**Kick-off: person-following suitcase**

Our human-robot interaction group needs a carry-on suitcase that follows its owner by itself, for experiments on how people walk, turn and wait when their luggage moves. It will run in dry corridors, lobbies and lifts. We plan ten a year, for ourselves and partner labs. This is a middle-priced research tool: money matters, but less than being able to repair and alter it.

What it must do:
- Follow one person about 1 m behind, carrying 7 kg at 1.4 m/s.
- Climb 1:12 ramps and cross 12.7 mm thresholds bevelled 1:2, the most that accessibility rules allow.
- Turn round in a corridor 1.2 m wide.
- Run 0.9 h on a charge at an average draw of 60 W. The supply is 22.2 V nominal, as on our other robots.
- Stay within 500 mm long, 440 mm wide and 660 mm high with any handle down, and weigh 9 kg at most when empty.
- Open, lift and tow by hand like ordinary luggage, also when switched off.
- Stop within 0.5 m on the level after anyone hits an emergency stop. Releasing the stop must not start it again.

It must carry the depth camera that the group already uses. This is a bar 283 mm wide on a foot of 86 x 72 mm, 0.55 kg, fed by USB and 12 V. It sees 57.5 by 43.5 degrees from 0.8 to 4 m, and tilts itself 27 degrees either way.

We have what a university workshop usually has: lathes and mills, several kinds of printer, welding and sheet metal, a laser cutter, a vacuum former and sewing machines. Foundries, moulders, platers, spring makers and board houses supply the rest.

---

**What a ramp and a doorstep ask**

At the 9 kg limit with 7 kg aboard, the robot weighs 157 N. A 1:12 ramp takes 157 x 0.083 = 13 N, and rolling at 2 % adds 3 N, so the lasting pull is 16 N. A 1:2 bevel briefly asks for half the weight on whichever wheels climb it. If the driven pair carries half the robot, that is about 39 N. Grip therefore matters more than power, and the layout must keep weight on the driven wheels.

**A drive unit ahead of the case**

Driven wheels and motors inside the case's lower corners would take luggage space and still leave the camera without a place. I put both in a narrow unit in front. The tyres reach 41.5 mm ahead of the axle and the case's face lies 148 mm behind it, which leaves room for a case 240 mm deep.

A single steered front wheel needs another actuator. With rear wheels 360 mm behind it and 45 degrees of lock, the end of the camera bar sweeps a circle of about 1.23 m, too wide for the corridor. Two wheels driven in opposite directions turn the robot about the middle of its axle. The farthest point is then a trailing rear caster at 434 mm, a circle of 0.87 m.

**Front casters that carry nothing**

The case needs casters at all four corners to roll like luggage. If the front pair were rigid, the crest of a ramp would lift the drive wheels off the floor by 197 / 12 = 16 mm. To keep them down, the front pair must give way by 197 x 182 / 379 / 12 = 7.9 mm there, and by 12.7 mm on a threshold. So the front forks can rise 14 mm with their ground 8 mm stems, and rest on the floor by their own weight. The two PTFE-lined bushes of each stem sit 56 mm apart, middle to middle. On a 1:2 bevel it would take a friction of about 0.44 to jam them.

The rear pair swivel in 698 ball bearings and carry the rear of the case. At the estimated 7.4 kg plus load, 141 N, about 70 N stays on the drive wheels and 70 N on the rear casters.

**An axle that rocks but hardly steers**

One wheel on a 12.7 mm bump tilts the 190 mm track by 3.8 degrees. A skateboard-type truck gives that motion with two polyurethane bushings. Bolted to a level plate, its 50-degree pivot would turn 3.8 degrees of tilt into about 4.5 degrees of steer. I bolt it to a plate that slopes 60 degrees, so the pivot lies 10 degrees from level and the steer falls to about 0.7 degrees.

The baseplate keeps the common 41.3 x 63.5 mm hole pattern. The hanger is our own, because the motor plates need round 16 mm seats to clamp on.

**Motor, belt and wheel**

On 83 mm wheels the ramp needs 8 N x 0.0415 m = 0.33 N m at each wheel, and the threshold about 0.8 N m for a moment. A 50 mm outrunner gives 0.048 N m per ampere. Through a belt of 14 to 36 teeth at 95 %, 10 A gives about 1.15 N m and 20 A twice that. Direct drive would need 2.4 times the current for the same torque, so about six times the copper heat.

At 1.4 m/s the wheel turns at 322 rpm and the motor at 828, about 4 V of the 22.2 V supply. The two 45 mm motors lie end to end with 2 mm between them. Slots in each motor plate give 3 mm of belt adjustment.

**Getting the drive's load past a thin shell**

The wheels push up with 70 N and the drive unit weighs about 30 N, so 40 N x 0.207 m = 8.3 N m reaches the four deck bolts. A vacuum-formed floor of 1.8 mm ABS can't take that. Deck, riser and sole clamp the floor between them. Two plywood knees rise from the sole and pass the moment through the electronics tray to the brackets on the pull handle's tubes.

The deck's middle fingers sit between its two rows of bolts. Slots at the front bolts would leave the rails 16 mm of height and 14 MPa there. As it is, the rails see at most about 8 MPa, at the foremost slots, where 18 mm of height meet 40 N x 0.148 m = 5.9 N m. Bumps may double this.

At the zip the shells are 40 mm apart. Four printed corners, bonded into the front shell, reach into the lid and carry the rear casters' load, so the cloth doesn't.

**Camera, wiring and stop**

The camera stands on a shelf 164 mm above the floor, with its lenses at 211 mm when it looks level. On top of the case it would see more of a close person, but it would sit among the handles.

Each motor's three phase wires and Hall lead run over the truck, down inside the frame and up through two bushes in the case floor, with the camera's leads. Two three-cell packs in series give 22.2 V and 2.6 Ah, with a 20 A fuse between them. A 40 mm fan blows through a closed hood over the boards; 2 l/s carry off about 25 W at a 10 K rise.

The stop button drops relays that cut both drives and short the motors through resettable fuses. One relay sets only when the main switch is turned on, so releasing the button starts nothing.

**Making ten a year**

- **Frame:** laser-cut 6.35 mm plywood with glued finger joints. It needs no jig, and a panel's drawing is easy to change. A welded frame would need one.
- **Shells:** vacuum-formed ABS, with 3 degrees of draft and 33 mm edge radii. An injection tool would never pay.
- **Housings, covers and grips:** nylon powder prints in PA12, which need no draft. The front towers are reamed for their bushes.
- **Metal:** the hanger is sand-cast A356, then turned and milled. Baseplate and motor plates are milled 6061; pins, stems and axle are turned steel.
- **Bought:** motors, belts, wheels, bearings, controllers, computer, packs, switches, zips and screws.

**Assembly and service**

The panels are glued between the cheeks, then the truck and drives go on. The front shell gets its casters, handles and stop button and is bolted to the deck together with the tray and knees. Wiring, hood and packs follow, and the lid comes last. The belt cover lifts off past the tyre after one screw. Two thumb screws open the battery cover, and the packs are charged outside the case.

**Check against the brief**

- **7 kg at 1.4 m/s:** met by torque and motor speed; level rolling takes 3 N x 0.0415 m / 2 = 0.06 N m a wheel of 1.15, and about 4 V of 22.2 V.
- **1:12 ramp:** met; 0.33 N m needed, 1.15 available. The tyres need a friction of about 16 N / 70 N = 0.23, which polyurethane gives on a dry floor.
- **Thresholds:** to be tested. Torque suffices, 0.8 N m of a brief 2.3, but the tyres need a friction of about 0.54 when the rear casters climb. The kingpin ends 12.5 mm above the floor and the belt pulleys run at 10.5 mm. The wheels lift both on a square crossing; an oblique one may touch, so larger wheels, or a smaller wheel pulley and a shorter kingpin, have to be worked out.
- **Following at 1 m:** within the camera's range; to be tested. At 1 m and full tilt it sees a person only up to about 1.35 m, so not the face.
- **Camera:** met; its foot is stuck to the 100 x 77 mm shelf, and the power board feeds it 12 V.
- **Turning:** met, 0.87 m of 1.2 m.
- **Run time and supply:** 22.2 V met. 57.7 Wh / 60 W = 0.96 h, so 0.9 h takes 94 % of the charge and only fresh packs can give it, and the holding brakes come on top; to be tested, once the packs' reserve for ageing has been worked out.
- **Size:** met; 444 x 398 x 594 mm with the casters at their widest, within 500 x 440 x 660 mm.
- **Mass:** 7.4 kg by estimate; the brakes, tow lever, lid foot, side rest and third tube stage still missing may add 1.6 kg, to be checked.
- **Stop:** about 0.4 m by estimate; to be tested. Restart lockout met.
- **Use as luggage:** lifting isn't shown yet: 157 N and its jerks hang from four 3.5 mm screws in the carry handle, and their hold and the shell's must be calculated, then load-tested. Opening the standing case is missed: the lid takes the rear casters with it, so a case opened standing leans back onto its front casters, 14 mm lower there, and may tip when packed. The frame's tail, 274 mm behind the axle and 20 mm above the floor, stops the front half at about 4 degrees, but the lid has only its two casters and the cloth hinge. A foot under the lid's open edge must fold down to the floor and hold it when full; a fixed one that clears thresholds would catch it too late. The foot's hinge, its latch and its hold on the thin shell have to be worked out. Towing without power is missed at the start: the case drags with some 75 N until the brake fuses trip, within about 3 s by estimate. A tow lever must open the motors' short circuits, free the holding brakes asked for below and keep the drives off until it is set back and the main switch is then turned on. The extended grip is only 880 mm high; a third tube stage must raise it. The side feet are 21 mm high and reach 1.5 mm beyond a caster that hangs outward; 11 mm feet would stop 8 mm short of it. Laying the empty case on its side is missed all the same: its weight lies (141 N x 188 mm - 69 N x 238 mm) / 72 N = 140 mm behind the axle and the feet, which lean with the shell's draft, first touch the floor at 200 mm, so it tips onto the camera bar. With 7 kg aboard the weight lies at 188 mm, still ahead of them, so the full case can tip too. A side rest for the drive unit has to be worked out.
- **Dry indoor use:** met; nothing is sealed beyond bearing shields.
- **Repair and alteration:** met; drives, casters, boards and packs come off singly, and the glued frame is replaced whole once eight bolts are out, the camera is peeled off and the leads are drawn out.
- **Cost:** not costed; parts and hours for ten must be priced before release.

Two more weak spots remain. There is no parking brake, so a stopped robot creeps down a 1:12 ramp at an estimated 0.13 m/s. Each drive wheel needs a spring-applied brake that power releases, good for at least 13 N x 0.0415 m / 2 = 0.27 N m; it costs room, mass and current, so mass and run time must be redone, with larger packs if the two brakes together draw over 57.7 Wh / 0.9 h - 60 W = 4 W, less any reserve for ageing. On hard bumps the rails may see some 17 MPa, so their margin needs a load test.

The model below has no such brakes, tow lever, lid foot, side rest, third tube stage or clearance for oblique thresholds yet, and can't be released without them.

design.py (build123d, millimetres) builds the pieces and their assembly, and ends with product, the parts list, where each made piece names the folder of its shop programs. Its other words: bodies: what moves as one, the first standing still; joins: how the copies of a body hold; joints: a tree, each at 0 in the pose drawn; after: joints that move first; holds_by: the pair that keeps a setting, or hand, or load; lifted: off the floor for this move; stops: copies that meet at the end of a range; loops: pins that close a linkage; couples: gears, screws, belts and cables; rolls: how it runs on the floor; springs: their two ends; cables: drawn only; order: each copy with the way it comes from, and how far; show: about six seconds of the product at work; along: threaded on before the wire is fixed; flexes: a piece that bends as the hinge; carries: the load of its use; yearly: how many are made in a year; spec: the ratings, loads, sizes and flows of such a product; drives: what moves each axis; tools: tool points with their payload. Part 1 of 4:

FILE: design.py
"""Person-following suitcase: a plywood frame with a twin-motor longboard truck and a depth camera tows a four-caster carry-on.
The robot drives toward -y; the origin lies on the floor under the middle of the drive axle."""

import functools
import math

from build123d import *


def sin(angle):
    return math.sin(math.radians(angle))


def cos(angle):
    return math.cos(math.radians(angle))


def tan(angle):
    return math.tan(math.radians(angle))


UP = (Align.CENTER, Align.CENTER, Align.MIN)
DOWN = (Align.CENTER, Align.CENTER, Align.MAX)
SIDES = (1, -1)
LEAD_IN = 0.5

# Drive wheel: an 83 x 52 longboard wheel on two 608 bearings
WHEEL_D, WHEEL_W, WHEEL_X = 83, 52, 69
AXLE_Z = WHEEL_D / 2
CORE_D, CORE_FROM, CORE_TO, CORE_SEAT = 54, 4, 45, 21.94
BOLT_CIRCLE, BOLT_ANGLE, RING_D, RING_BORE, RING_T = 37, 100, 52, 25, 4
RING_SEAT_D, RING_SEAT_DEEP = 10, 1
BEARING_BORE, BEARING_D, BEARING_W, BEARING_RING = 8, 22, 7, 12.5  # 608
BEARING_AT, SPACER_L, SPACER_D, SPACER_BORE, SPEED_WASHER_T = 10, 10, 12, 8.1, 1
AXLE_HALF, AXLE_D, JOURNAL_D, AXLE_CHAMFER, CENTRE_DEEP = 114, 8, 7.98, 0.8, 2
AXLE_THREAD, AXLE_THREAD_L, UNF_PITCH = 7.94, 11, 1.058  # 5/16-24 UNF

# Belt stage: HTD 5M, 14 to 36 teeth
BELT_PITCH, BELT_TEETH, BELT_W, BELT_X, BELT_BACK, BELT_LAND = 5, 50, 9, 58.3, 1.2, 0.57
MOTOR_TEETH, WHEEL_TEETH, BELT_CENTRES, ARM_LEAN = 14, 36, 59.9, 10
GROOVE_R, GROOVE_DEEP, GROOVE_FLANK, GROOVE_TIP_R = 1.6, 2.16, 6, 0.48
BELT_TOOTH = [(0.55, 1.95), (1.25, 1.35), (1.52, 0.4), (1.9, 0)]
PINION_X, PINION_FACE, PINION_FLANGE_D, PINION_FLANGE_T, PINION_HUB_D, PINION_L, PINION_CHAMFER = 57, 11, 26, 1, 16, 19, 0.4
PINION_SCREW_Z = (PINION_FACE + PINION_FLANGE_T + PINION_L) / 2
PULLEY_FLANGE_D, PULLEY_L, PULLEY_NUT_Z = 62, 13, -3.5

# Outrunner, 50 mm class: 8 mm shaft, four M4 on a 30 mm circle
MOTOR_D, MOTOR_L, MOTOR_BASE, MOTOR_BELL, MOTOR_CIRCLE = 50, 45, 7, 11, 30
SHAFT_D, SHAFT_L, SHAFT_FLAT = 8, 30, 0.5

# Motor plate and belt cover
PLATE_X, PLATE_T, PLATE_R, PLATE_HALF, PLATE_TAIL, PLATE_NECK, PLATE_CORNER = 46, 8, 26, 16, 21, 7, 3
SLIT_W, CLAMP_AT, COVER_SCREW_AT, TENSION, MOTOR_SLOT_W, SHAFT_SLOT_W = 2, -14.5, 2, 3, 4.5, 12
SPARE_HOLE_AT, SPARE_HOLE_D = (10, 10), 4
COVER_WALL, COVER_R, COVER_H, COVER_FLAT, COVER_BAND, COVER_SKIRT, COVER_LUG = 2, 28.3, 34, 9, 14, 30, 2.2
COVER_SEAM, LUG_W, LUG_ANGLE, TYRE_ROOM = 1 + COVER_BAND, 13, 90, WHEEL_D / 2 + 1.5

# Truck: reverse kingpin, 50 degrees, old-school hole pattern 41.3 x 63.5
TRUCK_SLOPE, TRUCK_ANGLE, TRUCK_HEIGHT, PIVOT_RANGE = 60, 50, 65, 15
HANGER_D, HANGER_SEAT_D, HANGER_SEAT_X = 18, 16, PLATE_X
HANGER_BORE = 8.4  # drilled from both ends; the axle is bonded into it
CLAMP_BORE = HANGER_SEAT_D + 0.02
HANGER_HALF = WHEEL_X + BEARING_AT - SPEED_WASHER_T
EYE_Y, EYE_R, EYE_T, EYE_WEB, EYE_HOLE, EYE_SEAT_D, GUSSET_HALF, GUSSET_T = 21, 17, 12, 6, 11.5, 24.4, 38, 7
STEM_D, STEM_END, PIVOT_D, PIVOT_BORE, PIVOT_L, PIVOT_SUNK = 17, 52, 10, 9.97, 26, 12
BUSHING_D, BUSHING_UPPER, BUSHING_LOWER, BUSHING_TIP, CUP_T = 24, 12, 10, 21, 1.2
KINGPIN_D, KINGPIN_L, KINGPIN_HEAD_AT, KINGPIN_SPLINE = 9.53, 63.5, 38.5, 9.68  # 3/8-24 UNF
SEAT_AT = EYE_WEB / 2 + BUSHING_UPPER + CUP_T
BASE_W, BASE_FROM, BASE_TO, BASE_T, BASE_WEB, BASE_CORNER, BASE_FILLET = 58, -23, 57, 5, 24, 7, 5.5
TRUCK_HOLES = [(side * 41.3 / 2, -15 + row * 63.5) for row in (0, 1) for side in SIDES]
TRUCK_HOLE_D, KINGPIN_HOLE = 5.3, 9.6
CUP_AT, CUP_D, CUP_L, CUP_BORE, CUP_DEEP, CUP_PLAY, CUP_LEAD = 34, 16, 13, 10.1, 11, 0.04, 1  # the pivot pin keeps the cup in

# Case shells. Own coordinates: the face lies at y = 0, the rim at y = SHELL_DEPTH, heights are those above the floor.
CASE_Y, ZIP_GAP = 148, 40
SHELL_HALF, SHELL_BOTTOM, SHELL_TOP, SHELL_DEPTH, SHELL_WALL, DRAFT = 181, 46, 552, 100, 1.8, 3
ZIP_Y = CASE_Y + SHELL_DEPTH + ZIP_GAP / 2
TOP_R, BOTTOM_R, EDGE_R, LIP_R = 72, 44, 33, 3
PANEL_HALF, PANEL_RISE, PANEL_R, VALLEY_R, PANEL_SINK = 102, 27, 18, 14, 0.3
PANEL_BOTTOM, PANEL_CORNER, PANEL_ROLL = 120, 8, 52
RIB_PAIRS, RIB_Z, RIB_PITCH, RIB_END, RIB_SHORT = 6, 104, 71.5, 54, 140
RIB_R, RIB_ANGLE, RIB_SINK, RIB_LIP, RIB_RUNOUT = 3.8, 52, 0.5, 16, 16
NOTCH_X, NOTCH_Z, NOTCH_Y, NOTCH_R, NOTCH_LEAN, NOTCH_FROM = 124, 77, 84, 8, 15, 20
RECESS_HALF, RECESS_Z, RECESS_Y, TROUGH_TOP, TROUGH_HALF, TROUGH_Z = 86, 491, 11, 48, 28, 478
SKIN, SEAT_PLAY, SEAT_PAD_D = 2.2, 0.4, 9  # fittings bear on pads round their screws
SCREW_HOLE, SCREW_PILOT = 4, 2.7  # for 3.5 mm thread-forming screws
PIPING_FROM, PIPING_TO, PIPING_H, COIL_Y, COIL_W, COIL_H, COIL_PITCH, PULL_Z = -10, 3, 3.4, 9, 3.6, 2.6, 4, 314
WELT_TO, GUSSET_COIL_Y, COIL_COVER_Z = 17, 20.5, (150, 440)
RIM_LAP, RIM_NOSE, RIM_IN, RIM_WEB, RIM_TAIL, RIM_PLAY = 22, 13, 6, 2.8, 40, 0.1
DIVIDER_DEEP, DIVIDER_IN, DIVIDER_T = 12, 16, 0.5
HINGE_X, HINGE_FROM, HINGE_TO = -(SHELL_HALF + PIPING_H + 1.6), 130, 470
FOOT_Y, FOOT_Z, FOOT_W, FOOT_L, FOOT_H, FOOT_SCREWS, FOOT_PAD = 46, (146, 428), 27, 52, 21, 10, 0.8  # higher than a caster reaches outward
CARRY_Y, CARRY_SCREWS, CARRY_W, CARRY_ROOM, CARRY_BAR = 71, (61, 71), 22, 34, 9
BACKING_T, BACKING_R, BACKING_HALF, BACKING_FROM, BACKING_PAST = 2, 20, 80, 495, 6.5
STOP_Y, STOP_ANGLE, STOP_HOLE, SWITCH_AT, SWITCH_HOLE = 52, 30, 22.3, (52, 426), 23.2
VENT_D, VENT_PITCH, INTAKE_AT, INTAKE_ROWS, EXHAUST_AT, EXHAUST_ROWS = 7.5, 9.5, (52, 355), (4, 4), (72, 3), (3, 4)

# Casters. The case rests on the frame and on the rear pair, which swivel in ball bearings. The front pair roll along by their own
# weight and bear load only after rising through their float, so that they don't take the grip from the drive wheels.
CASTER_X, CASTER_Y, CASTER_TRAIL, CASTER_POSE = 155, 29, 20, 215
CASTER_FLOAT = 14  # the crest of a 1:12 ramp takes 7.9, a door threshold 12.7
ROLLER_D, ROLLER_W, ROLLER_HUB_D, ROLLER_HUB_W, ROLLER_EDGE, ROLLER_BORE = 46, 19, 14, 20.4, 6, 6.2
FORK_D, FORK_W, FORK_SLOT, FORK_TOP, FORK_CHEEK_R, FORK_RECESS = 38, 33, 21.2, 51.8, 19, 1.5
HOUSING_X, HOUSING_Y, HOUSING_TOP, HOUSING_Z, HOUSING_CLIP_Z, HOUSING_R, HOUSING_FLARE = 112.5, 70, 85, 52.4, 69.3, 21, 9
HOUSING_SCREWS = [(134, 13), (134, 46), (165, 52)]
SWIVEL_D, SWIVEL_L, SWIVEL_PLAY, SWIVEL_WAY = 7.98, 22, 0.3, 16
COLLAR_D, COLLAR_T, COLLAR_STEP_D, COLLAR_STEP, COLLAR_PLAY = 22, 2, 11, 0.5, 0.8
SWIVEL_Z, SWIVEL_SCREW_Z, SWIVEL_TAP, SWIVEL_DRILL = HOUSING_Z - COLLAR_T, 45, 9, 12
RACE_BORE, RACE_D, RACE_W, RACE_RING, RACE_GLUE = 8, 19, 6, 11.5, 0.15  # 698
RACE_Z = (HOUSING_Z + COLLAR_STEP, HOUSING_CLIP_Z - RACE_W)
RACE_GAP = RACE_Z[1] - RACE_Z[0] - RACE_W
CLIP_GROOVE_D, CLIP_T = 6, 0.7  # DIN 6799
PIN_D, PIN_HOLE, PIN_HEAD_D, PIN_HEAD_T, PIN_LEAD, PIN_TAP, PIN_DRILL = 5.97, 6.3, 17, 1.8, 0.3, 9.5, 12
PIN_L = FORK_W - 2 * FORK_RECESS

# A front stem slides in two PTFE-lined bushes 56 apart: on a 1:2 bevel it would take a friction of 0.44 to lock it
BUSH_BORE, BUSH_D, BUSH_L, BUSH_FLANGE_D, BUSH_T = 8, 10, 9.5, 15, 1
FRONT_STEM_Z, FRONT_STEM_L, FRONT_STEM_TAP, FRONT_STEM_DRILL = 49, 92, 13, 16
NECK_D, NECK_PLAY, WELL_PLAY, TOWER_D, TOWER_BORE, TOWER_TOP = 40, 0.5, 1, 20, 16, 162
WELL_Z = ROLLER_D + CASTER_FLOAT + WELL_PLAY
GUIDE_FROM, GUIDE_TO = WELL_Z + CASTER_FLOAT + BUSH_T, FRONT_STEM_Z + FRONT_STEM_L - SWIVEL_PLAY - BUSH_T

# Pull handle and low grip
TUBE_X, TUBE_Y, OUTER_D, INNER_D, TUBE_WALL, OUTER_FROM, OUTER_TO, TUBE_HOLE = 64, -8, 22, 16, 1, 120, 503, 25
HANDLE_TRAVEL, SLEEVE_D, SLEEVE_BORE, SLEEVE_L, SLEEVE_LEAD, CORE_PLAY = 330, 19.6, 16.2, 50, 0.5, 0.5
HANDLE_HALF_WAY = 170  # a second setting
CORE_FOOT_D, CORE_FOOT_T = 19.2, 3
INNER_FROM = OUTER_TO - HANDLE_TRAVEL - SLEEVE_L
LEDGE_Z, GRIP_HALF, GRIP_LEG, GRIP_DEPTH, GRIP_H, GRIP_BAR, GRIP_SOCKET = 511, 77, 26, 25, 39, 19, 22
GRIP_STUD_Z, GRIP_STUD_D, GRIP_STUD_HOLE, GRIP_SCREW_AT = 12, 5, 5.4, (51, 19.5)
BUTTON_L, BUTTON_W, BUTTON_PROUD = 42, 13, 2

# Handle lock: the button presses a flat bar down both tubes, whose slanted slots draw two pins out of the outer tubes
LOCK_AT, LOCK_D, LOCK_BORE, LOCK_HOLE, LOCK_FROM, LOCK_TO, LOCK_CHAMFER, LOCK_SLIT, LOCK_SLIT_TO = 30, 6, 6.4, 7, -2.2, 11.9, 0.4, 2, 8.5
BUTTON_TRAVEL, LOCK_TRAVEL, PEG_X, PEG_D, PEG_L, PEG_WAY, CROSS_PIN_AT, CROSS_PIN_D, CROSS_PIN_L = 6, 3.3, 1.3, 2, 5, 3, 13, 3, 18
RELEASE_T, RELEASE_W, RELEASE_FROM, RELEASE_TO, RELEASE_FOOT, RELEASE_HEEL, RELEASE_PLAY = 1.5, 6, 28.5, 36, (-5, 4.5), -10, 0.4
SPRING_D, SPRING_WIRE, SPRING_COILS, SPRING_FREE, SPRING_L = 8, 0.5, 5, 29, 18
LOCK_Z = INNER_FROM + LOCK_AT

BEZEL_HALF, BEZEL_Z, BEZEL_DROP, BEZEL_BACK, SCOOP_HALF, SCOOP_DROP = 102, 518, 56, 22, 48, 27
BEZEL_SCREWS = [(side * 40, 503) for side in SIDES]
LOW_GRIP_Z, LOW_GRIP_HALF, LOW_GRIP_W, LOW_GRIP_END, LOW_GRIP_H, LOW_GRIP_SCOOP = 141, 98, 40, 14, 9, 62
BRACKET_Z, BRACKET_H, BRACKET_HALF, BRACKET_BACK, BRACKET_SCREW_X, BRACKET_EAR = (146, 354), 28, 90, 8, 83, 4.2
BRACKET_TRAY_Z = 8

# Frame: quarter-inch plywood with glued finger joints
PLY, FRAME_HALF, FINGER_PLAY = 6.35, 50, 0.15
SHELF_Z, SHELF_BACK, STEP_Z, STEP_Y, STEP_DROP = 164, 81, 106, 104, 11
SHELF_FRONT = (TRUCK_HEIGHT - (SHELF_Z - AXLE_Z) * cos(TRUCK_SLOPE)) / sin(TRUCK_SLOPE)
SHELF_L = SHELF_BACK - SHELF_FRONT
DECK_AT, DECK_FROM, DECK_TO, RISER_L = 59, -93, 68, 56
DECK_BOLTS = [(side * 33, row * 20) for row in SIDES for side in SIDES]
GROMMET_X, GROMMET_HOLE, GROMMET_BORE, GROMMET_D, GROMMET_L, GROMMET_BARB = 15, 20, 17.5, 24, 8, 0.45
KNEE_FRONT, KNEE_TOP, KNEE_TIP, KNEE_BACK, KNEE_H = -18, 376, 12, 31, 62
KNEE_THROAT = [(5, 80), (5, 96), (KNEE_FRONT, 116)]  # clear of the shell's lower edge
KNEE_FINGERS = [(136, 148), (176, 196), (236, 256), (344, 368)]
PACK_L, PACK_W, PACK_H, PACK_FROM, PACK_PAD_T, STRAP_W, STRAP_T = 112, 44, 20, -46, 2, 25, 1.5
BAY_HALF, BAY_BACK, BAY_TOP, BAY_WALL, BAY_LIFT, BAY_FLANGE = 92, 70, 92, 2, 1.6, 22  # the packs' cover, in the sole's coordinates
FUSE_Y, FUSE_SIZE, FUSE_LEADS = 21, (30, 12, 26), 9
RAIL_H = 18  # at the tail; the underside runs level, 20 above the floor, to clear a door threshold
TAPE_FROM, TAPE_TO, TAPE_H, TAPE_T = 152, 236, 21, 0.5

# Depth camera. Own coordinates: about the tilt axis, looking level along -y.
CAMERA_Y, CAMERA_Z, CAMERA_POSE, CAMERA_RANGE, CAMERA_TAPE = 24, 182, 17, 27, 1
BAR_FRONT, BAR_BACK, BAR_BOTTOM, BAR_TOP, BAR_HALF, BAR_BACK_HALF, BAR_WALL = -27, 32, 14, 44, 141.5, 106, 2
LENS_X, LENS_Z, LENS_D, LED_X = (-62, -12, 13), 29, 17, -37
STAND_W, STAND_L, STAND_Y, STAND_H, STAND_PEAK = 86, 72, 11, 13, 6
BAR_SEAM_Y, BAR_SEAM, LENS_BEVEL, FLARE_Z, FLARE_SIZE = -21, 0.6, 0.7, 10, (50, 26)

# Electronics tray behind the handle tubes, with x toward the far side and y the height above the floor
TRAY_T, TRAY_HALF, TRAY_FROM, TRAY_TO, TRAY_TAB_X, TRAY_TAB_TO = 4, 108, 128, 420, (54, 74), 84
HOOD_H, HOOD_WALL, HOOD_RIB, HOOD_RIBS, HOOD_WAY = 50, 1.6, 3, 5, 45
STANDOFF_H, STANDOFF_AF, POST_THREAD, BOARD_T = 8, 5.5, 8, 1.6
POWER_AT, POWER_W, POWER_FROM, POWER_TO, BOARD_HOLE, BOARD_CORNER = (0, 240), 96, -82, 38, 3.2, 3
POWER_HOLE_X, POWER_HOLE_Y = 44, (34, -34, -78)
POWER_HOLES = [(side * POWER_HOLE_X, y) for y in POWER_HOLE_Y for side in SIDES]
COMPUTER_AT, COMPUTER_W, COMPUTER_L, COMPUTER_HOLES = (0, 374), 83, 58, (76, 52)
ESC_X, ESC_Y, ESC_W, ESC_L, ESC_H, TIE_Y, TIE_W, TIE_T = 78, 213, 40, 60, 14, 15, 3.6, 1.2
HOOD_POSTS = [(side * 99, y) for y in (152, 282, 411) for side in SIDES]
TERMINALS = {"battery": (0, -31), "12 V": (-26, -31), "right drive": (-30, 31), "left drive": (30, 31), "5 V": (0, 31), "switch": (-39.3, 0),
             "stop": (43.5, -59), "fan": (43.5, -67.5), "right brake": (-30, -76), "left brake": (30, -76)}
LAMP_AT, LAMP_SIGHT_D = (-14, -31), 6
SWITCH_PEGS, SWITCH_PEG_D = [(TERMINALS["switch"][0] + side * 6.17, -3.18) for side in SIDES], 3  # of a Mega-Fit socket
USB_PORTS, JACK_X, PORT_Z, PORT_SQUEEZE = {"right drive": -26, "camera": 8, "left drive": 26}, -9, 4, 0.04
USB_SHELL, USB_GRIP, JACK_D, JACK_L, JACK_GRIP_D, PLUG_L = (12, 4.5, 12), (16, 8, 19), 5.5, 9.5, 9, 28  # USB-A, and a 5.5 x 2.1 power plug

# Emergency stop, 22 mm, and the box behind it and the main switch, through which a 40 mm fan draws outside air
STOP_D, STOP_PITCH, STOP_THREAD_L, STOP_COLLAR_D, STOP_COLLAR_H, STOP_HEAD_D, STOP_HEAD_H, STOP_RISE, STOP_TRAVEL = 22, 1.5, 13, 29.5, 11, 40, 19, 39, 5
STOP_STEM_D, STOP_NUT_D, STOP_NUT_H, STOP_NUT_AT, STOP_DEEP, STOP_BLOCK, STOP_WIRE_Z, STOP_SCREW_D = 18, 29, 6, 2, 47, (9.7, 38), -39, 5.5
STOP_PLATE_D, STOP_PLATE_T, STOP_SEAT_D, STOP_SEAT_T = 60, 1, 27, 2.2
STOP_PANEL = STOP_PLATE_T + SHELL_WALL + STOP_SEAT_T
BOX_X, BOX_UPPER_X, BOX_Y, BOX_FROM, BOX_STEP, BOX_SCREW_Y, BOX_SCREW_Z = 113, 94, 75, 334, 427, 70, (382, 466)
FAN_AT, FAN_SIDE, FAN_T, FAN_PITCH, FAN_FLANGE, FAN_BORE, FAN_HUB, FAN_ARM, FAN_WIRE = (372, 26), 40, 20, 32, 3.5, 37.4, 22, 2.5, 1.2
PORT_PAD, PORT_PAD_AT, LEAD_WAY, LEAD_WAY_AT = (66, 48), 7, (13, 12), 28


def frame_at(origin, z_dir, x_dir=None):
    return Plane(origin, x_dir=x_dir, z_dir=z_dir).location


def corners(centre, size):
    return [(centre[0] + a * size[0] / 2, centre[1] + b * size[1] / 2) for b in SIDES for a in SIDES]


def vent_grid(centre, rows):
    return [(centre[0] + place.position.X, centre[1] + place.position.Y) for place in GridLocations(VENT_PITCH, VENT_PITCH, *rows)]


def pitch_radius(teeth):
    return teeth * BELT_PITCH / (2 * math.pi)


def shrink_at(y):
    """How far a shell's drafted wall lies inside its rim."""
    return (SHELL_DEPTH - y) * tan(DRAFT)


# Places on a shell's outside, z pointing out of it
def on_side(y, z, side=1):
    return frame_at((side * (SHELL_HALF - shrink_at(y)), y, z), (side * cos(DRAFT), -sin(DRAFT), 0), (0, 0, 1))


def on_top(x, y):
    return frame_at((x, y, SHELL_TOP - shrink_at(y)), (0, -sin(DRAFT), cos(DRAFT)), (1, 0, 0))


def on_corner(y, angle):
    """On the far upper corner, `angle` round from the top."""
    return Location((TOP_R - SHELL_HALF, 0, SHELL_TOP - TOP_R), (0, -angle, 0)) * Pos(0, 0, TOP_R - SHELL_TOP) * on_top(0, y)


def on_notch(x, y):
    return frame_at((x, y, NOTCH_Z + (NOTCH_Y - y) * tan(DRAFT)), (0, -sin(DRAFT), -cos(DRAFT)), (1, 0, 0))


def on_face(x, y, z):
    return frame_at((x, y, z), (0, -1, 0), (1, 0, 0))


FLIP = Rot(180, 0, 0)
FROM_INSIDE = Pos(0, 0, -SHELL_WALL) * FLIP
FRONT = Location((0, CASE_Y, 0))
LID = Location((0, 2 * ZIP_Y - CASE_Y, 0), (0, 0, 180))
FLOOR = Location((0, DECK_AT, SHELL_BOTTOM + shrink_at(DECK_AT)), (-DRAFT, 0, 0))
DECK = FRONT * FLOOR * Pos(0, 0, -PLY)
SOLE = FRONT * FLOOR * Pos(0, 0, SHELL_WALL)
PIVOT = Location((0, 0, AXLE_Z), (TRUCK_ANGLE - TRUCK_SLOPE, 0, 0))
KINGPIN = PIVOT * Pos(0, EYE_Y, 0)
SLOPE = Location((0, 0, AXLE_Z), (-TRUCK_SLOPE, 0, 0)) * Pos(0, 0, TRUCK_HEIGHT)
TRAY = frame_at((0, CASE_Y + BRACKET_BACK + TRAY_T, 0), (0, 1, 0), (-1, 0, 0))
TILT = Location((0, CAMERA_Y, CAMERA_Z))
BAR = TILT * Rot(-CAMERA_POSE, 0, 0)
ARM = (0, -sin(ARM_LEAN), cos(ARM_LEAN))
RAIL_Z = (DECK * Pos(0, DECK_TO, -RAIL_H)).position.Z

# Each cross panel of the frame and of the knees: its place, its ends, and its fingers
CROSS_PANELS = {
    "shelf": (Location((0, SHELF_FRONT, SHELF_Z - PLY)), (0, SHELF_L), [(k * SHELF_L / 7, (k + 1) * SHELF_L / 7) for k in (1, 3, 5)]),
    "truck plate": (SLOPE, (-30, 62), [(-22, -10), (8, 22), (38, 50)]),
    "deck": (DECK * Pos(0, 0, -PLY), (DECK_FROM, DECK_TO), [(-81, -59), (0, 14), (23, 45)]),  # no slots at the front bolts, where the rails bend most
    "end rib": (DECK * Location((0, DECK_TO, -RAIL_H), (90, 0, 0)), (0, RAIL_H - PLY), [((RAIL_H - PLY) / 2, RAIL_H - PLY)]),
    "sole": (SOLE, (-RISER_L / 2, RISER_L / 2), [(-21, -7), (7, 21)]),
}


def arm_at(side, x):
    """On the axle, x from the middle: z points outward and x along the motor arm."""
    return frame_at((side * x, 0, AXLE_Z), (side, 0, 0), ARM)


def motor_at(side, x=PLATE_X):
    return arm_at(side, x) * Pos(BELT_CENTRES, 0, 0)


def wheel_at(side, z=0):
    return arm_at(side, WHEEL_X + z) * Rot(0, 0, -side * BOLT_ANGLE)


def plate_at(side):
    return arm_at(1, PLATE_X if side > 0 else -PLATE_X - PLATE_T)


def lead_in(diameter, size=LEAD_IN):
    """The cone that chamfers the mouth of a bore which runs down from z = 0."""
    return Solid.make_cone(diameter / 2 + size, diameter / 2 - size, 2 * size, Plane.XY.reverse())


def polar(diameter, count, start=0):
    return [(diameter / 2 * cos(start + 360 * k / count), diameter / 2 * sin(start + 360 * k / count)) for k in range(count)]


# ---------------------------------------------------------------- frame

def side_view(place, y=0, z=0):
    point = (place * Pos(0, y, z)).position
    return point.Y, point.Z


def finger_gaps(*names):
    with BuildSketch() as gaps:
        for place, ends, fingers in map(CROSS_PANELS.get, names):
            for start, end in fingers:
                a, b = start - FINGER_PLAY / 2, end + FINGER_PLAY / 2
                Polygon(side_view(place, a), side_view(place, b), side_view(place, b, PLY), side_view(place, a, PLY), align=None)
    return gaps.sketch


def make_cheek():
    """Tower side and rail in one; x is the robot's y, y its height."""
    rail_top = Axis(side_view(DECK), (cos(DRAFT), -sin(DRAFT)))
    rail_bottom = Axis((0, RAIL_Z), (1, 0))
    toe = rail_bottom.intersect(Axis(side_view(SLOPE), (cos(TRUCK_SLOPE), -sin(TRUCK_SLOPE))))
    heel = rail_top.intersect(Axis((STEP_Y, 0), (0, 1)))
    with BuildPart() as cheek:
        with BuildSketch() as outline:
            Polygon((SHELF_FRONT, SHELF_Z), (toe.X, toe.Y), side_view(DECK, DECK_TO, -RAIL_H), side_view(DECK, DECK_TO), (heel.X, heel.Y),
                    (STEP_Y, STEP_Z - STEP_DROP), (SHELF_BACK, STEP_Z - 3), (SHELF_BACK, SHELF_Z), align=None)
            fillet(outline.vertices().filter_by_position(Axis.Y, STEP_Z - STEP_DROP, STEP_Z), 8)
            add(finger_gaps("shelf", "truck plate", "deck", "end rib"), mode=Mode.SUBTRACT)
        extrude(amount=PLY)
    return cheek.part


def cross_panel(name, holes=(), window=False):
    place, (first, last), fingers = CROSS_PANELS[name]
    with BuildPart() as panel:
        with BuildSketch():
            with Locations((0, (first + last) / 2)):
                Rectangle(2 * (FRAME_HALF - PLY), last - first)
            for start, end in fingers:
                with Locations((0, (start + end) / 2)):
                    Rectangle(2 * FRAME_HALF, end - start)
            for points, diameter in holes:
                with Locations(*points):
                    Circle(diameter / 2, mode=Mode.SUBTRACT)
            if window:
                SlotCenterToCenter(2 * GROMMET_X, GROMMET_D + 2, mode=Mode.SUBTRACT)
        extrude(amount=PLY)
    return panel.part


GROMMETS = [(side * GROMMET_X, 0) for side in SIDES]


def make_shelf():
    return cross_panel("shelf")


def make_truck_plate():
    return cross_panel("truck plate", [(TRUCK_HOLES, 5.5)])


def make_deck():
    return cross_panel("deck", [(DECK_BOLTS, 5.5), (GROMMETS, GROMMET_HOLE)])


def make_end_rib():
    return cross_panel("end rib")


def make_riser():
    # Holds the deck clear of the case's piping
    with BuildPart() as riser:
        with BuildSketch():
            RectangleRounded(2 * FRAME_HALF, RISER_L, 4)
            SlotCenterToCenter(2 * GROMMET_X, GROMMET_D + 2, mode=Mode.SUBTRACT)
            with Locations(*DECK_BOLTS):
                Circle(5.5 / 2, mode=Mode.SUBTRACT)
        extrude(amount=PLY)
    return riser.part


def make_sole():
    return cross_panel("sole", [(DECK_BOLTS, 5.5)], window=True)


def make_knee():
    # Leads the frame's 8 N m past the thin floor of the case, through the tray, into the handle tubes
    front, back = CASE_Y + KNEE_FRONT, CASE_Y + BRACKET_BACK
    with BuildPart() as knee:
        with BuildSketch():
            Polygon(side_view(SOLE, -RISER_L / 2), side_view(SOLE, KNEE_BACK), side_view(SOLE, KNEE_BACK, KNEE_H), side_view(SOLE, -RISER_L / 2 - 6, KNEE_H),
                    (back, TRAY_FROM - 1), (back, KNEE_TOP), (back - KNEE_TIP, KNEE_TOP), (front, KNEE_FINGERS[1][1]), *[(CASE_Y + y, z) for y, z in KNEE_THROAT[::-1]], align=None)
            for start, end in KNEE_FINGERS:
                with Locations((back, (start + end) / 2)):
                    Rectangle(2 * TRAY_T, end - start)
            add(finger_gaps("sole"), mode=Mode.SUBTRACT)
            with Locations(*[(back - 1, POWER_AT[1] + y) for y in POWER_HOLE_Y]):  # room for the standoffs' screws
                Circle(3.8, mode=Mode.SUBTRACT)
            slot = [(side * (STRAP_W / 2 + 1), KNEE_H - PACK_W - drop) for side, drop in ((-1, 6.5), (1, 6.5), (1, 0), (-1, 0))]  # for the pack's strap
            Polygon(*[side_view(SOLE, y, z) for y, z in slot], align=None, mode=Mode.SUBTRACT)
        extrude(amount=PLY)
    return knee.part


def flat_pad(width, length, thickness):
    with BuildPart() as pad:
        with BuildSketch():
            RectangleRounded(width, length, 5)
        extrude(amount=thickness)
    return pad.part


def make_pack_pad():
    return flat_pad(PACK_W - 4, 2 * KNEE_BACK - 2, PACK_PAD_T)


def make_camera_pad():
    return flat_pad(STAND_W - 20, STAND_L - 18, CAMERA_TAPE)


PACK_PLUG = (0, PACK_FROM + PACK_L - 12, KNEE_H)


def make_pack():
    # Hard-case 3S pack, on edge in the sole's coordinates, with its XT60 plug on top
    with BuildPart() as pack:
        with Locations((0, PACK_FROM, KNEE_H)):
            Box(PACK_H, PACK_L, PACK_W, align=(Align.CENTER, Align.MIN, Align.MAX))
        fillet(pack.edges().filter_by(Axis.Y), 2)
        with Locations(PACK_PLUG):
            Box(8, 16, 8, align=UP)
    return pack.part


def make_fuse_holder():
    # In the link between the packs; its cap faces the lid
    with BuildPart() as holder:
        Box(*FUSE_SIZE, align=UP)
        fillet(holder.edges().filter_by(Axis.Y), 2)
        with Locations((0, FUSE_SIZE[1] / 2, FUSE_SIZE[2] / 2)):
            Box(20, 6, 14)
    return holder.part


def make_battery_cover():
    # Stands on the case's floor, closes the hood's lower end, and keeps the luggage off the packs and their leads
    front, hood = CASE_Y + BRACKET_BACK + TRAY_T + 1, CASE_Y + BRACKET_BACK + TRAY_T + HOOD_H + HOOD_WALL
    corner, inside, under = side_view(SOLE, BAY_BACK, BAY_TOP), BAY_BACK - BAY_WALL, TRAY_FROM - BAY_LIFT - 0.4
    top = corner[1] + (corner[0] - hood) * tan(DRAFT)
    foot = [(BAY_BACK, BAY_LIFT), (KNEE_BACK - 2, BAY_LIFT), (KNEE_BACK - 2, 0), (EDGE_R - DECK_AT, 0)]
    room = [(inside, BAY_TOP - BAY_WALL), (-BAY_BACK, BAY_TOP - BAY_WALL), (-BAY_BACK, -1), (KNEE_BACK + 2, -1), (KNEE_BACK + 2, BAY_LIFT + BAY_WALL), (inside, BAY_LIFT + BAY_WALL)]
    with BuildPart() as cover:
        with BuildSketch(Plane.YZ) as side:
            Polygon(corner, (hood, top), (hood, under), (front, under), (front, SHELL_BOTTOM + 15), *[side_view(SOLE, y, z) for y, z in foot[::-1]], align=None)
            fillet(side.vertices().sort_by_distance(corner)[0], 8)
        extrude(amount=BAY_HALF, both=True)
        with BuildSketch(Plane.YZ) as hollow:
            Polygon(*[side_view(SOLE, y, z) for y, z in room], align=None)
            fillet(hollow.vertices().sort_by_distance(corner)[0], 8 - BAY_WALL)
        extrude(amount=BAY_HALF - BAY_WALL, both=True, mode=Mode.SUBTRACT)
        with BuildSketch(Plane.XZ.offset(-hood)):
            with Locations((0, top - BAY_WALL - 1)):
                RectangleRounded(2 * TRAY_HALF - 4, BAY_FLANGE, 4, align=(Align.CENTER, Align.MIN))
            with Locations(*HOOD_POSTS[:2]):
                Circle(3.5 / 2, mode=Mode.SUBTRACT)
        extrude(amount=-BAY_WALL)
    return cover.part


def band(across, high, width, thickness, closed):
    """A strip round a section that hangs under z = 0."""
    with BuildPart() as strip:
        with BuildSketch(Plane.XZ):
            with Locations((0, -high / 2)):
                RectangleRounded(across + 2 * thickness, high + 2 * thickness, thickness)
                Rectangle(across, high, mode=Mode.SUBTRACT)
            if not closed:
                Rectangle(2 * across, 4 * thickness, mode=Mode.SUBTRACT)
        extrude(amount=width / 2, both=True)
    return strip.part


def make_pack_strap():
    return band(PLY + PACK_PAD_T + PACK_H, PACK_W, STRAP_W, STRAP_T, True)


def make_cable_tape():
    return band(2 * FRAME_HALF, TAPE_H, TAPE_TO - TAPE_FROM, TAPE_T, False)


# ---------------------------------------------------------------- truck

def on_base(along, up):
    """A point of the baseplate's side view, from the hanger's eye: along the pivot and up the kingpin."""
    along += EYE_Y
    return along * cos(TRUCK_ANGLE) - up * sin(TRUCK_ANGLE), TRUCK_HEIGHT - along * sin(TRUCK_ANGLE) - up * cos(TRUCK_ANGLE)


BASE_PIVOT = frame_at((0, *on_base(CUP_AT, 0)), (0, -cos(TRUCK_ANGLE), sin(TRUCK_ANGLE)), (1, 0, 0))
BASE_SEAT = frame_at((0, *on_base(0, SEAT_AT)), (0, sin(TRUCK_ANGLE), cos(TRUCK_ANGLE)), (1, 0, 0))


def base_profile():
    boss = BUSHING_D / 2
    root = (on_base(0, KINGPIN_HEAD_AT)[1] - BASE_T) / sin(TRUCK_ANGLE)
    tail = (BASE_TO - on_base(0, -boss)[0]) / cos(TRUCK_ANGLE)
    inside = [on_base(root, KINGPIN_HEAD_AT), on_base(CUP_AT, SEAT_AT)]
    with BuildSketch() as profile:
        Polygon((BASE_FROM, 0), (BASE_TO, 0), on_base(tail, -boss), on_base(CUP_AT, -boss), inside[1], on_base(-boss, SEAT_AT),
                on_base(-boss, KINGPIN_HEAD_AT), inside[0], (BASE_FROM, BASE_T), align=None)
        fillet([profile.vertices().sort_by_distance(point)[0] for point in inside], BASE_FILLET)
    return profile.sketch


def base_flange():
    with BuildSketch() as flange:
        with Locations((0, (BASE_FROM + BASE_TO) / 2)):
            RectangleRounded(BASE_W, BASE_TO - BASE_FROM, BASE_CORNER)
    return flange.sketch


def make_baseplate():
    with BuildPart() as base:
        extrude(base_flange(), amount=BASE_T)
        extrude(Plane.YZ * base_profile(), amount=BASE_WEB / 2, both=True)
        with Locations(*TRUCK_HOLES):
            Cylinder(TRUCK_HOLE_D / 2, BASE_T, align=UP, mode=Mode.SUBTRACT)
        with Locations(BASE_SEAT):
            Cylinder(KINGPIN_HOLE / 2, KINGPIN_HEAD_AT - SEAT_AT, align=DOWN, mode=Mode.SUBTRACT)
        with Locations(BASE_PIVOT):
            Cylinder(CUP_D / 2, CUP_L, align=DOWN, mode=Mode.SUBTRACT)
            add(lead_in(CUP_D), mode=Mode.SUBTRACT)
            with Locations((0, 0, -CUP_L)):
                Cone(0, CUP_D / 2, CUP_D / 2 / tan(59), align=DOWN, mode=Mode.SUBTRACT)
    return base.part


def hanger_casting():
    """Bar along x, eye and pivot stem along y; parted at z = 0."""
    with BuildPart() as casting:
        with BuildSketch():
            Polygon((-GUSSET_HALF, 0), (GUSSET_HALF, 0), (STEM_D / 2 - 2, STEM_END - 8), (2 - STEM_D / 2, STEM_END - 8), align=None)
        extrude(amount=GUSSET_T / 2, taper=5)
        with Locations((0, EYE_Y)):
            Cone(EYE_R, EYE_R - 1, EYE_T / 2, align=UP)
        mirror(about=Plane.XY)
        Cylinder(HANGER_D / 2, 2 * HANGER_HALF, rotation=(0, 90, 0))
        with Locations(frame_at((0, EYE_Y + EYE_SEAT_D / 2 + 1, 0), (0, 1, 0), (1, 0, 0))):
            Cone(EYE_T / 2 - 1, STEM_D / 2, 5, align=UP)
            with Locations((0, 0, 5)):
                Cylinder(STEM_D / 2, STEM_END - EYE_Y - EYE_SEAT_D / 2 - 6, align=UP)
    return casting.part


def make_hanger():
    casting = hanger_casting()
    with BuildPart() as hanger:
        add(casting)
        with BuildSketch():  # turned seats for the motor plates
            Polygon((HANGER_SEAT_X, HANGER_SEAT_D / 2), (HANGER_HALF - LEAD_IN, HANGER_SEAT_D / 2), (HANGER_HALF, HANGER_SEAT_D / 2 - LEAD_IN),
                    (HANGER_HALF, HANGER_D), (HANGER_SEAT_X, HANGER_D), align=None)
            mirror(about=Plane.YZ)
        revolve(axis=Axis.X, mode=Mode.SUBTRACT)
        Cylinder(HANGER_BORE / 2, 2 * HANGER_HALF, rotation=(0, 90, 0), mode=Mode.SUBTRACT)
        with Locations((0, EYE_Y, 0)):
            Cylinder(EYE_HOLE / 2, EYE_T, mode=Mode.SUBTRACT)
            with Locations(Pos(0, 0, EYE_WEB / 2), FLIP * Pos(0, 0, EYE_WEB / 2)):
                Cylinder(EYE_SEAT_D / 2, EYE_T, align=UP, mode=Mode.SUBTRACT)
        with Locations(frame_at((0, STEM_END, 0), (0, 1, 0))):
            Cylinder(PIVOT_BORE / 2, PIVOT_SUNK, align=DOWN, mode=Mode.SUBTRACT)
            add(lead_in(PIVOT_BORE), mode=Mode.SUBTRACT)
    return hanger.part


def turned(*points):
    """A piece turned about z from its (radius, z) outline."""
    with BuildPart() as piece:
        with BuildSketch(Plane.XZ):
            Polygon(*points, align=None)
        revolve(axis=Axis.Z)
    return piece.part


def ring(bore, outside, height):
    with BuildPart() as piece:
        Cylinder(outside / 2, height, align=UP)
        Cylinder(bore / 2, height, align=UP, mode=Mode.SUBTRACT)
    return piece.part


def make_axle():
    end = [(AXLE_D / 2, HANGER_HALF - 2 * LEAD_IN), (JOURNAL_D / 2, HANGER_HALF - LEAD_IN), (JOURNAL_D / 2, AXLE_HALF - AXLE_THREAD_L - LEAD_IN),
           (AXLE_THREAD / 2, AXLE_HALF - AXLE_THREAD_L), (AXLE_THREAD / 2, AXLE_HALF - AXLE_CHAMFER), (AXLE_THREAD / 2 - AXLE_CHAMFER, AXLE_HALF),
           (CENTRE_DEEP * tan(30), AXLE_HALF), (0, AXLE_HALF - CENTRE_DEEP)]
    return turned(*[(r, -z) for r, z in end[::-1]], *end)


def make_pivot_cup():
    r, bore = (CUP_D - CUP_PLAY) / 2, CUP_BORE / 2
    return turned((0, -CUP_L), (r - CUP_LEAD, -CUP_L), (r, CUP_LEAD - CUP_L), (r, 0), (bore + LEAD_IN, 0), (bore, -LEAD_IN), (bore, -CUP_DEEP), (0, -CUP_DEEP))


def make_upper_bushing():
    return ring(KINGPIN_D + 0.1, BUSHING_D, BUSHING_UPPER)


def make_lower_bushing():
    bore = KINGPIN_D / 2 + 0.05
    return turned((bore, 0), (BUSHING_D / 2, 0), (BUSHING_D / 2, 3), (BUSHING_TIP / 2, BUSHING_LOWER), (bore, BUSHING_LOWER))


def make_cup_washer():
    r = BUSHING_D / 2 + 0.1
    return turned((4.9, 0), (r - 0.1, 0), (r - 0.1, -2), (r + 1, -2), (r + 1, 0.4), (r, CUP_T), (4.9, CUP_T))


def make_kingpin():
    """The splines under its head bite into the baseplate."""
    with BuildPart() as bolt:
        Cylinder(7, 4, align=UP)
        Cylinder(KINGPIN_SPLINE / 2, 9, align=DOWN)
        Cylinder(KINGPIN_D / 2, KINGPIN_L, align=DOWN)
        chamfer(bolt.edges().sort_by(Axis.Z)[0], 0.8)
    return bolt.part


# ---------------------------------------------------------------- drive

def plate_outline(grow=0):
    with BuildSketch() as outline:
        reach = math.hypot(BELT_CENTRES - PLATE_NECK, PLATE_HALF)
        angle = 180 - math.degrees(math.atan2(PLATE_HALF, BELT_CENTRES - PLATE_NECK) + math.acos(PLATE_R / reach))
        x, y = BELT_CENTRES + PLATE_R * cos(angle), PLATE_R * sin(angle)
        with BuildLine():
            Polyline((x, y), (PLATE_NECK, PLATE_HALF), (-PLATE_TAIL, PLATE_HALF), (-PLATE_TAIL, -PLATE_HALF), (PLATE_NECK, -PLATE_HALF), (x, -y))
            ThreePointArc((x, -y), (BELT_CENTRES + PLATE_R, 0), (x, y))
        make_face()
        fillet(outline.vertices().group_by(Axis.X)[0], PLATE_CORNER)
        if grow:
            offset(amount=grow)
    return outline.sketch


MOTOR_HOLES = polar(MOTOR_CIRCLE, 4, 45)
CLAMP_SCREW = frame_at((CLAMP_AT, PLATE_HALF, PLATE_T / 2), (0, 1, 0))
COVER_SCREWS = [frame_at((COVER_SCREW_AT, side * PLATE_HALF, PLATE_T / 2), (0, side, 0)) for side in SIDES] + [frame_at((BELT_CENTRES + PLATE_R, 0, PLATE_T / 2), (1, 0, 0))]
COVER_TAP_DEEP = 6.5


def make_motor_plate():
    with BuildPart() as plate:
        extrude(plate_outline(), amount=PLATE_T)
        with BuildSketch():
            Circle(CLAMP_BORE / 2)
            Rectangle(PLATE_TAIL, SLIT_W, align=(Align.MAX, Align.CENTER))
            with Locations(SPARE_HOLE_AT):
                Circle(SPARE_HOLE_D / 2)
            with Locations((BELT_CENTRES, 0)):  # slots that tension the belt
                SlotCenterToCenter(TENSION, SHAFT_SLOT_W)
                with Locations(*MOTOR_HOLES):
                    SlotCenterToCenter(TENSION, MOTOR_SLOT_W)
        extrude(amount=PLATE_T, mode=Mode.SUBTRACT)
        with Locations(Pos(0, 0, PLATE_T), FLIP):
            add(lead_in(CLAMP_BORE), mode=Mode.SUBTRACT)
        with Locations(CLAMP_SCREW):
            Cylinder(4.5 / 2, PLATE_HALF, align=DOWN, mode=Mode.SUBTRACT)
            Cylinder(4 / 2, 2 * PLATE_HALF, align=DOWN, mode=Mode.SUBTRACT)
        with Locations(*COVER_SCREWS):
            Cylinder(3 / 2, COVER_TAP_DEEP - 1.5, align=DOWN, mode=Mode.SUBTRACT)
            Cylinder(2.5 / 2, COVER_TAP_DEEP, align=DOWN, mode=Mode.SUBTRACT)
    return plate.part


def cover_hood(inset):
    """Dome over the motor pulley, drawn on down the belt's runs."""
    with BuildSketch(Plane.YZ.offset(BELT_CENTRES)) as section:
        with Locations((0, PLATE_T)):
            Rectangle(COVER_R - inset, COVER_H - PLATE_T - inset, align=Align.MIN)
        fillet(section.vertices().group_by(Axis.Y)[-1].sort_by(Axis.X)[-1], COVER_R - COVER_FLAT - inset)
    with BuildPart() as hood:
        revolve(section.sketch, Axis((BELT_CENTRES, 0, 0), (0, 0, -1)), 90)
        extrude(section.sketch, amount=BELT_CENTRES - COVER_SKIRT + inset, dir=(-1, 0, 0))
        mirror(about=Plane.XZ)
        with Locations((0, 0, WHEEL_X - PLATE_X - 1)):  # room for the tyre
            Cylinder(TYRE_ROOM + inset, COVER_H, align=UP, mode=Mode.SUBTRACT)
    return hood.part


LUGS = [Pos(BELT_CENTRES, 0) * Rot(0, 0, angle) for angle in (-LUG_ANGLE, 0, LUG_ANGLE)]
LUG_IN, LUG_OUT = PLATE_R + COVER_WALL, COVER_R + COVER_LUG


def make_belt_guard():
    """The rim round the motor plate, open toward the wheel."""
    hood, room, rim, seat = cover_hood(0), cover_hood(COVER_WALL), plate_outline(COVER_WALL), plate_outline()
    with BuildPart() as guard:
        extrude(Pos(0, 0, 1) * rim, amount=PLATE_T + 1)
        with Locations((BELT_CENTRES, 0, 1)):
            Cylinder(COVER_R + 0.7, COVER_BAND, align=UP)
        add(hood)
        split(bisect_by=Plane.XY.offset(COVER_SEAM), keep=Keep.BOTTOM)
        split(bisect_by=Plane.YZ.offset(COVER_SCREW_AT - 6))
        add(room, mode=Mode.SUBTRACT)
        extrude(seat, amount=PLATE_T, mode=Mode.SUBTRACT)
        with Locations((COVER_SKIRT, 0, PLATE_T)):  # the legs stand free
            Box(2 * COVER_SKIRT, 2 * COVER_R, 2, align=(Align.MAX, Align.CENTER, Align.MIN), mode=Mode.SUBTRACT)
        with Locations(*[lug * Pos(LUG_IN - 0.1, 0) for lug in LUGS]):  # seats for the cover's lugs
            Box(6, LUG_W + 0.6, COVER_SEAM, align=(Align.MIN, Align.CENTER, Align.MIN), mode=Mode.SUBTRACT)
        with Locations(*COVER_SCREWS):
            Cylinder(3.4 / 2, 20, mode=Mode.SUBTRACT)
    return guard.part


def make_belt_cover():
    """Lifts off past the tyre after one screw, so that the belt is tensioned with the wheel on."""
    hood, room = cover_hood(0), cover_hood(COVER_WALL)
    with BuildPart() as cover:
        add(hood)
        split(bisect_by=Plane.XY.offset(COVER_SEAM))
        for lug, play in zip(LUGS, (0.3, 0, 0.3)):
            with BuildSketch(Plane(lug * Pos(0, 0, 1))):
                with Locations((LUG_OUT, 0)):
                    Rectangle(LUG_OUT - LUG_IN + 0.1 - play, LUG_W, align=(Align.MAX, Align.CENTER))
            extrude(amount=COVER_BAND)
            with Locations(lug * Pos(LUG_OUT, 0, COVER_SEAM)):
                Box(5, LUG_W, COVER_WALL, align=(Align.MAX, Align.CENTER, Align.MIN))
        add(room, mode=Mode.SUBTRACT)
        Cylinder(TYRE_ROOM + 0.1, COVER_H, align=UP, mode=Mode.SUBTRACT)
        with Locations(COVER_SCREWS[2]):
            Cylinder(3.4 / 2, 20, mode=Mode.SUBTRACT)
            with Locations((0, 0, 2 * COVER_WALL)):
                Cylinder(3.1, 2, align=UP, mode=Mode.SUBTRACT)
    return cover.part


def pulley_teeth(teeth):
    """HTD 5M grooves: a round bottom, flared flanks and round tips, 0.15 wider than the belt's tooth."""
    tip = pitch_radius(teeth) - BELT_LAND
    with BuildSketch() as groove:
        with BuildLine():
            bottom = CenterArc((0, 0), GROOVE_R, 90 + GROOVE_FLANK, 180 - 2 * GROOVE_FLANK)
            Polyline(bottom @ 1, bottom @ 1 + bottom % 1 * 2, bottom @ 0 - bottom % 0 * 2, bottom @ 0)
        make_face()
    with BuildSketch() as wheel:
        Circle(tip)
        with PolarLocations(tip - GROOVE_DEEP + GROOVE_R, teeth):
            add(groove.sketch, mode=Mode.SUBTRACT)
        fillet([corner for corner in wheel.vertices() if math.hypot(corner.X, corner.Y) > tip - 0.01], GROOVE_TIP_R)
    return wheel.sketch


PINION_SCREWS = [frame_at((0, 0, PINION_SCREW_Z), way) for way in ((1, 0, 0), (0, 1, 0))]


def make_motor_pulley():
    with BuildPart() as pulley:
        extrude(pulley_teeth(MOTOR_TEETH), amount=PINION_FACE)
        with Locations((0, 0, PINION_FACE)):
            Cylinder(PINION_FLANGE_D / 2, PINION_FLANGE_T, align=UP)
            Cylinder(PINION_HUB_D / 2, PINION_L - PINION_FACE, align=UP)
        chamfer(pulley.edges().group_by(Axis.Z)[-1], PINION_CHAMFER)
        Cylinder(SHAFT_D / 2, PINION_L, align=UP, mode=Mode.SUBTRACT)
        with Locations(Pos(0, 0, PINION_L), FLIP):
            add(lead_in(SHAFT_D, PINION_CHAMFER), mode=Mode.SUBTRACT)
        with Locations(*PINION_SCREWS):
            Cylinder(4 / 2, PINION_HUB_D / 2 + 0.2, align=UP, mode=Mode.SUBTRACT)
    return pulley.part


WHEEL_BOLTS = polar(BOLT_CIRCLE, 3)

def make_wheel_pulley():
    """z = 0 at the tyre's inner face."""
    with BuildPart() as pulley:
        extrude(pulley_teeth(WHEEL_TEETH), amount=-PULLEY_L)
        with Locations((0, 0, -PULLEY_L)):
            Cone(PULLEY_FLANGE_D / 2, PULLEY_FLANGE_D / 2 - 1, 1.5, align=UP)
        Cylinder(PULLEY_FLANGE_D / 2, 1.2, align=DOWN)
        Cylinder(RING_D / 2 - 1, CORE_FROM, align=UP)
        Cylinder(RING_BORE / 2 - 0.7, CORE_FROM + 3, align=UP)  # pilot in the wheel's core
        chamfer(pulley.edges().group_by(Axis.Z)[-1], 0.5)
        Cylinder(HANGER_SEAT_D / 2 + 1.5, 4 * PULLEY_L, mode=Mode.SUBTRACT)
        with Locations(*WHEEL_BOLTS):
            Cylinder(5.4 / 2, 4 * PULLEY_L, mode=Mode.SUBTRACT)
        with BuildSketch(Plane.XY.offset(PULLEY_NUT_Z)):
            with Locations(*WHEEL_BOLTS):
                RegularPolygon(8.3 / 2, 6, major_radius=False)
        extrude(amount=-PULLEY_L, mode=Mode.SUBTRACT)
    return pulley.part


def make_wheel_ring():
    with BuildPart() as disc:
        Cylinder(RING_D / 2, RING_T, align=UP)
        Cylinder(RING_BORE / 2, RING_T, align=UP, mode=Mode.SUBTRACT)
        fillet(disc.edges().group_by(Axis.Z)[-1].sort_by(SortBy.RADIUS)[-1], 1.2)
        with PolarLocations(BOLT_CIRCLE / 2, 6):
            Cylinder(5.4 / 2, RING_T, align=UP, mode=Mode.SUBTRACT)
            with Locations((0, 0, RING_T)):
                Cylinder(RING_SEAT_D / 2, RING_SEAT_DEEP, align=DOWN, mode=Mode.SUBTRACT)
    return disc.part


def belt_loop(grow):
    large, small = pitch_radius(WHEEL_TEETH) + grow, pitch_radius(MOTOR_TEETH) + grow
    angle = math.degrees(math.acos((large - small) / BELT_CENTRES))
    a, b = Vector(large * cos(angle), large * sin(angle)), Vector(BELT_CENTRES + small * cos(angle), small * sin(angle))
    with BuildLine() as loop:
        CenterArc((0, 0), large, 180, angle - 180)
        Line(a, b)
        CenterArc((BELT_CENTRES, 0), small, angle, -2 * angle)
        Line((b.X, -b.Y), (a.X, -a.Y))
        CenterArc((0, 0), large, -angle, angle - 180)
    return Wire(loop.edges())


def make_belt():
    pitch_line, back = belt_loop(0), belt_loop(BELT_BACK)
    first, tooth = pitch_line.param_at_point((-pitch_radius(WHEEL_TEETH), 0)), [(-along, deep) for along, deep in BELT_TOOTH[::-1]] + BELT_TOOTH
    spots = [((first + (k + along / BELT_PITCH) / BELT_TEETH) % 1, BELT_LAND + deep) for k in range(BELT_TEETH) for along, deep in tooth]
    with BuildPart() as belt:
        with BuildSketch():
            add(Face(back))
            Polygon(*[pitch_line @ at + (pitch_line % at).cross(Vector(0, 0, 1)) * deep for at, deep in spots][::-1], align=None, mode=Mode.SUBTRACT)
        extrude(amount=BELT_W, dir=(0, 0, 1))
    return belt.part


def make_tyre():
    r, core = WHEEL_D / 2, CORE_D / 2
    with BuildPart() as tyre:
        with BuildSketch(Plane.XZ) as section:
            Polygon((core, CORE_FROM), (core + 5, 0), (r, 0), (r, WHEEL_W), (core + 5, WHEEL_W), (core, CORE_TO), align=None)
            fillet(section.vertices().group_by(Axis.X)[-1], 4.5)
            fillet(section.vertices().filter_by_position(Axis.X, core + 4, core + 6), 3)
        revolve(axis=Axis.Z)
    return tyre.part


def make_wheel_core():
    inner, outer, mouth = BEARING_AT + BEARING_W, BEARING_AT + BEARING_W + SPACER_L, RING_BORE / 2 - 0.5
    blank = turned((mouth, CORE_FROM), (CORE_D / 2, CORE_FROM), (CORE_D / 2, CORE_TO), (mouth, CORE_TO), (mouth, outer + BEARING_W), (CORE_SEAT / 2, outer + BEARING_W),
                   (CORE_SEAT / 2, outer), (9.5, outer), (9.5, inner), (CORE_SEAT / 2, inner), (CORE_SEAT / 2, BEARING_AT), (mouth, BEARING_AT))
    with BuildPart() as core:
        add(blank)
        with PolarLocations(BOLT_CIRCLE / 2, 6):
            Cylinder(3, WHEEL_W, align=UP, mode=Mode.SUBTRACT)
    return core.part


def make_bearing_spacer():
    return ring(SPACER_BORE, SPACER_D, SPACER_L)


# The motor's parts: z = 0 at its mounting face, the shaft toward +z
CAN_FROM, CAN_TO = -MOTOR_BASE - 1, MOTOR_BELL - MOTOR_L
MOTOR_BEARINGS = (-5, CAN_TO + 1)


def make_motor_base():
    with BuildPart() as base:
        Cylinder(MOTOR_D / 2, MOTOR_BASE, align=DOWN)
        chamfer(base.edges().group_by(Axis.Z)[-1], 1.5)
        Cylinder(9.5, -MOTOR_BEARINGS[1], align=DOWN)
        Cylinder(6.5, MOTOR_L, align=DOWN, mode=Mode.SUBTRACT)
        with Locations(*[(0, 0, z) for z in MOTOR_BEARINGS]):
            Cylinder(8, 5, align=UP, mode=Mode.SUBTRACT)
        with Locations(*MOTOR_HOLES):
            Cylinder(2, MOTOR_BASE, align=DOWN, mode=Mode.SUBTRACT)
    return base.part


def make_motor_stator():
    # Twelve wound teeth
    with BuildPart() as stator:
        with BuildSketch(Plane.XY.offset(CAN_FROM - 2)):
            Circle(20.5)
            Circle(9.5, mode=Mode.SUBTRACT)
            with PolarLocations(18, 12):
                Rectangle(10, 1.6, mode=Mode.SUBTRACT)
        extrude(amount=CAN_TO - CAN_FROM + 4)
    return stator.part


def make_motor_can():
    with BuildPart() as can:
        with BuildSketch(Plane.XY.offset(CAN_TO)):
            Circle(MOTOR_D / 2)
            Circle(MOTOR_D / 2 - 1.5, mode=Mode.SUBTRACT)
            with PolarLocations(MOTOR_D / 2 - 2.5, 14):  # magnets
                Rectangle(3, 7.5)
        extrude(amount=CAN_FROM - CAN_TO)
    return can.part


def make_motor_bell():
    r = MOTOR_D / 2
    blank = turned((SHAFT_D / 2, -MOTOR_L), (r - 6, -MOTOR_L), (r, CAN_TO - 1.5), (r, CAN_TO), (r - 2.5, CAN_TO), (r - 7.5, 2.5 - MOTOR_L), (7, 2.5 - MOTOR_L), (7, 8 - MOTOR_L), (SHAFT_D / 2, 8 - MOTOR_L))
    with BuildPart() as bell:
        add(blank)
        with Locations((0, 0, -MOTOR_L + 4.8)):
            with PolarLocations(r - 3, 8):
                Box(13, 9, 6.4, mode=Mode.SUBTRACT)
    return bell.part


def make_motor_shaft():
    with BuildPart() as shaft:
        with Locations((0, 0, -MOTOR_L)):
            Cylinder(SHAFT_D / 2 - 0.005, MOTOR_L + SHAFT_L, align=UP)
        chamfer(shaft.edges().sort_by(Axis.Z)[-1], 0.4)
        with Locations((SHAFT_D / 2 - SHAFT_FLAT, 0, SHAFT_L)):
            Box(2, SHAFT_D, 14, align=(Align.MIN, Align.CENTER, Align.MAX), mode=Mode.SUBTRACT)
    return shaft.part


# ---------------------------------------------------------------- depth camera, a bought unit

def bar_body(inset):
    slant = math.hypot(1, (BAR_HALF - BAR_BACK_HALF) / (BAR_BACK - BAR_FRONT)) * inset * 1.4
    with BuildPart() as bar:
        with BuildSketch(Plane.XY.offset(BAR_BOTTOM + inset)):
            Polygon((slant - BAR_HALF, BAR_FRONT + inset), (BAR_HALF - slant, BAR_FRONT + inset), (BAR_BACK_HALF - inset, BAR_BACK - inset), (inset - BAR_BACK_HALF, BAR_BACK - inset), align=None)
        extrude(amount=BAR_TOP - BAR_BOTTOM - 2 * inset)
        fillet(bar.edges(), 3 - inset)
    return bar.part
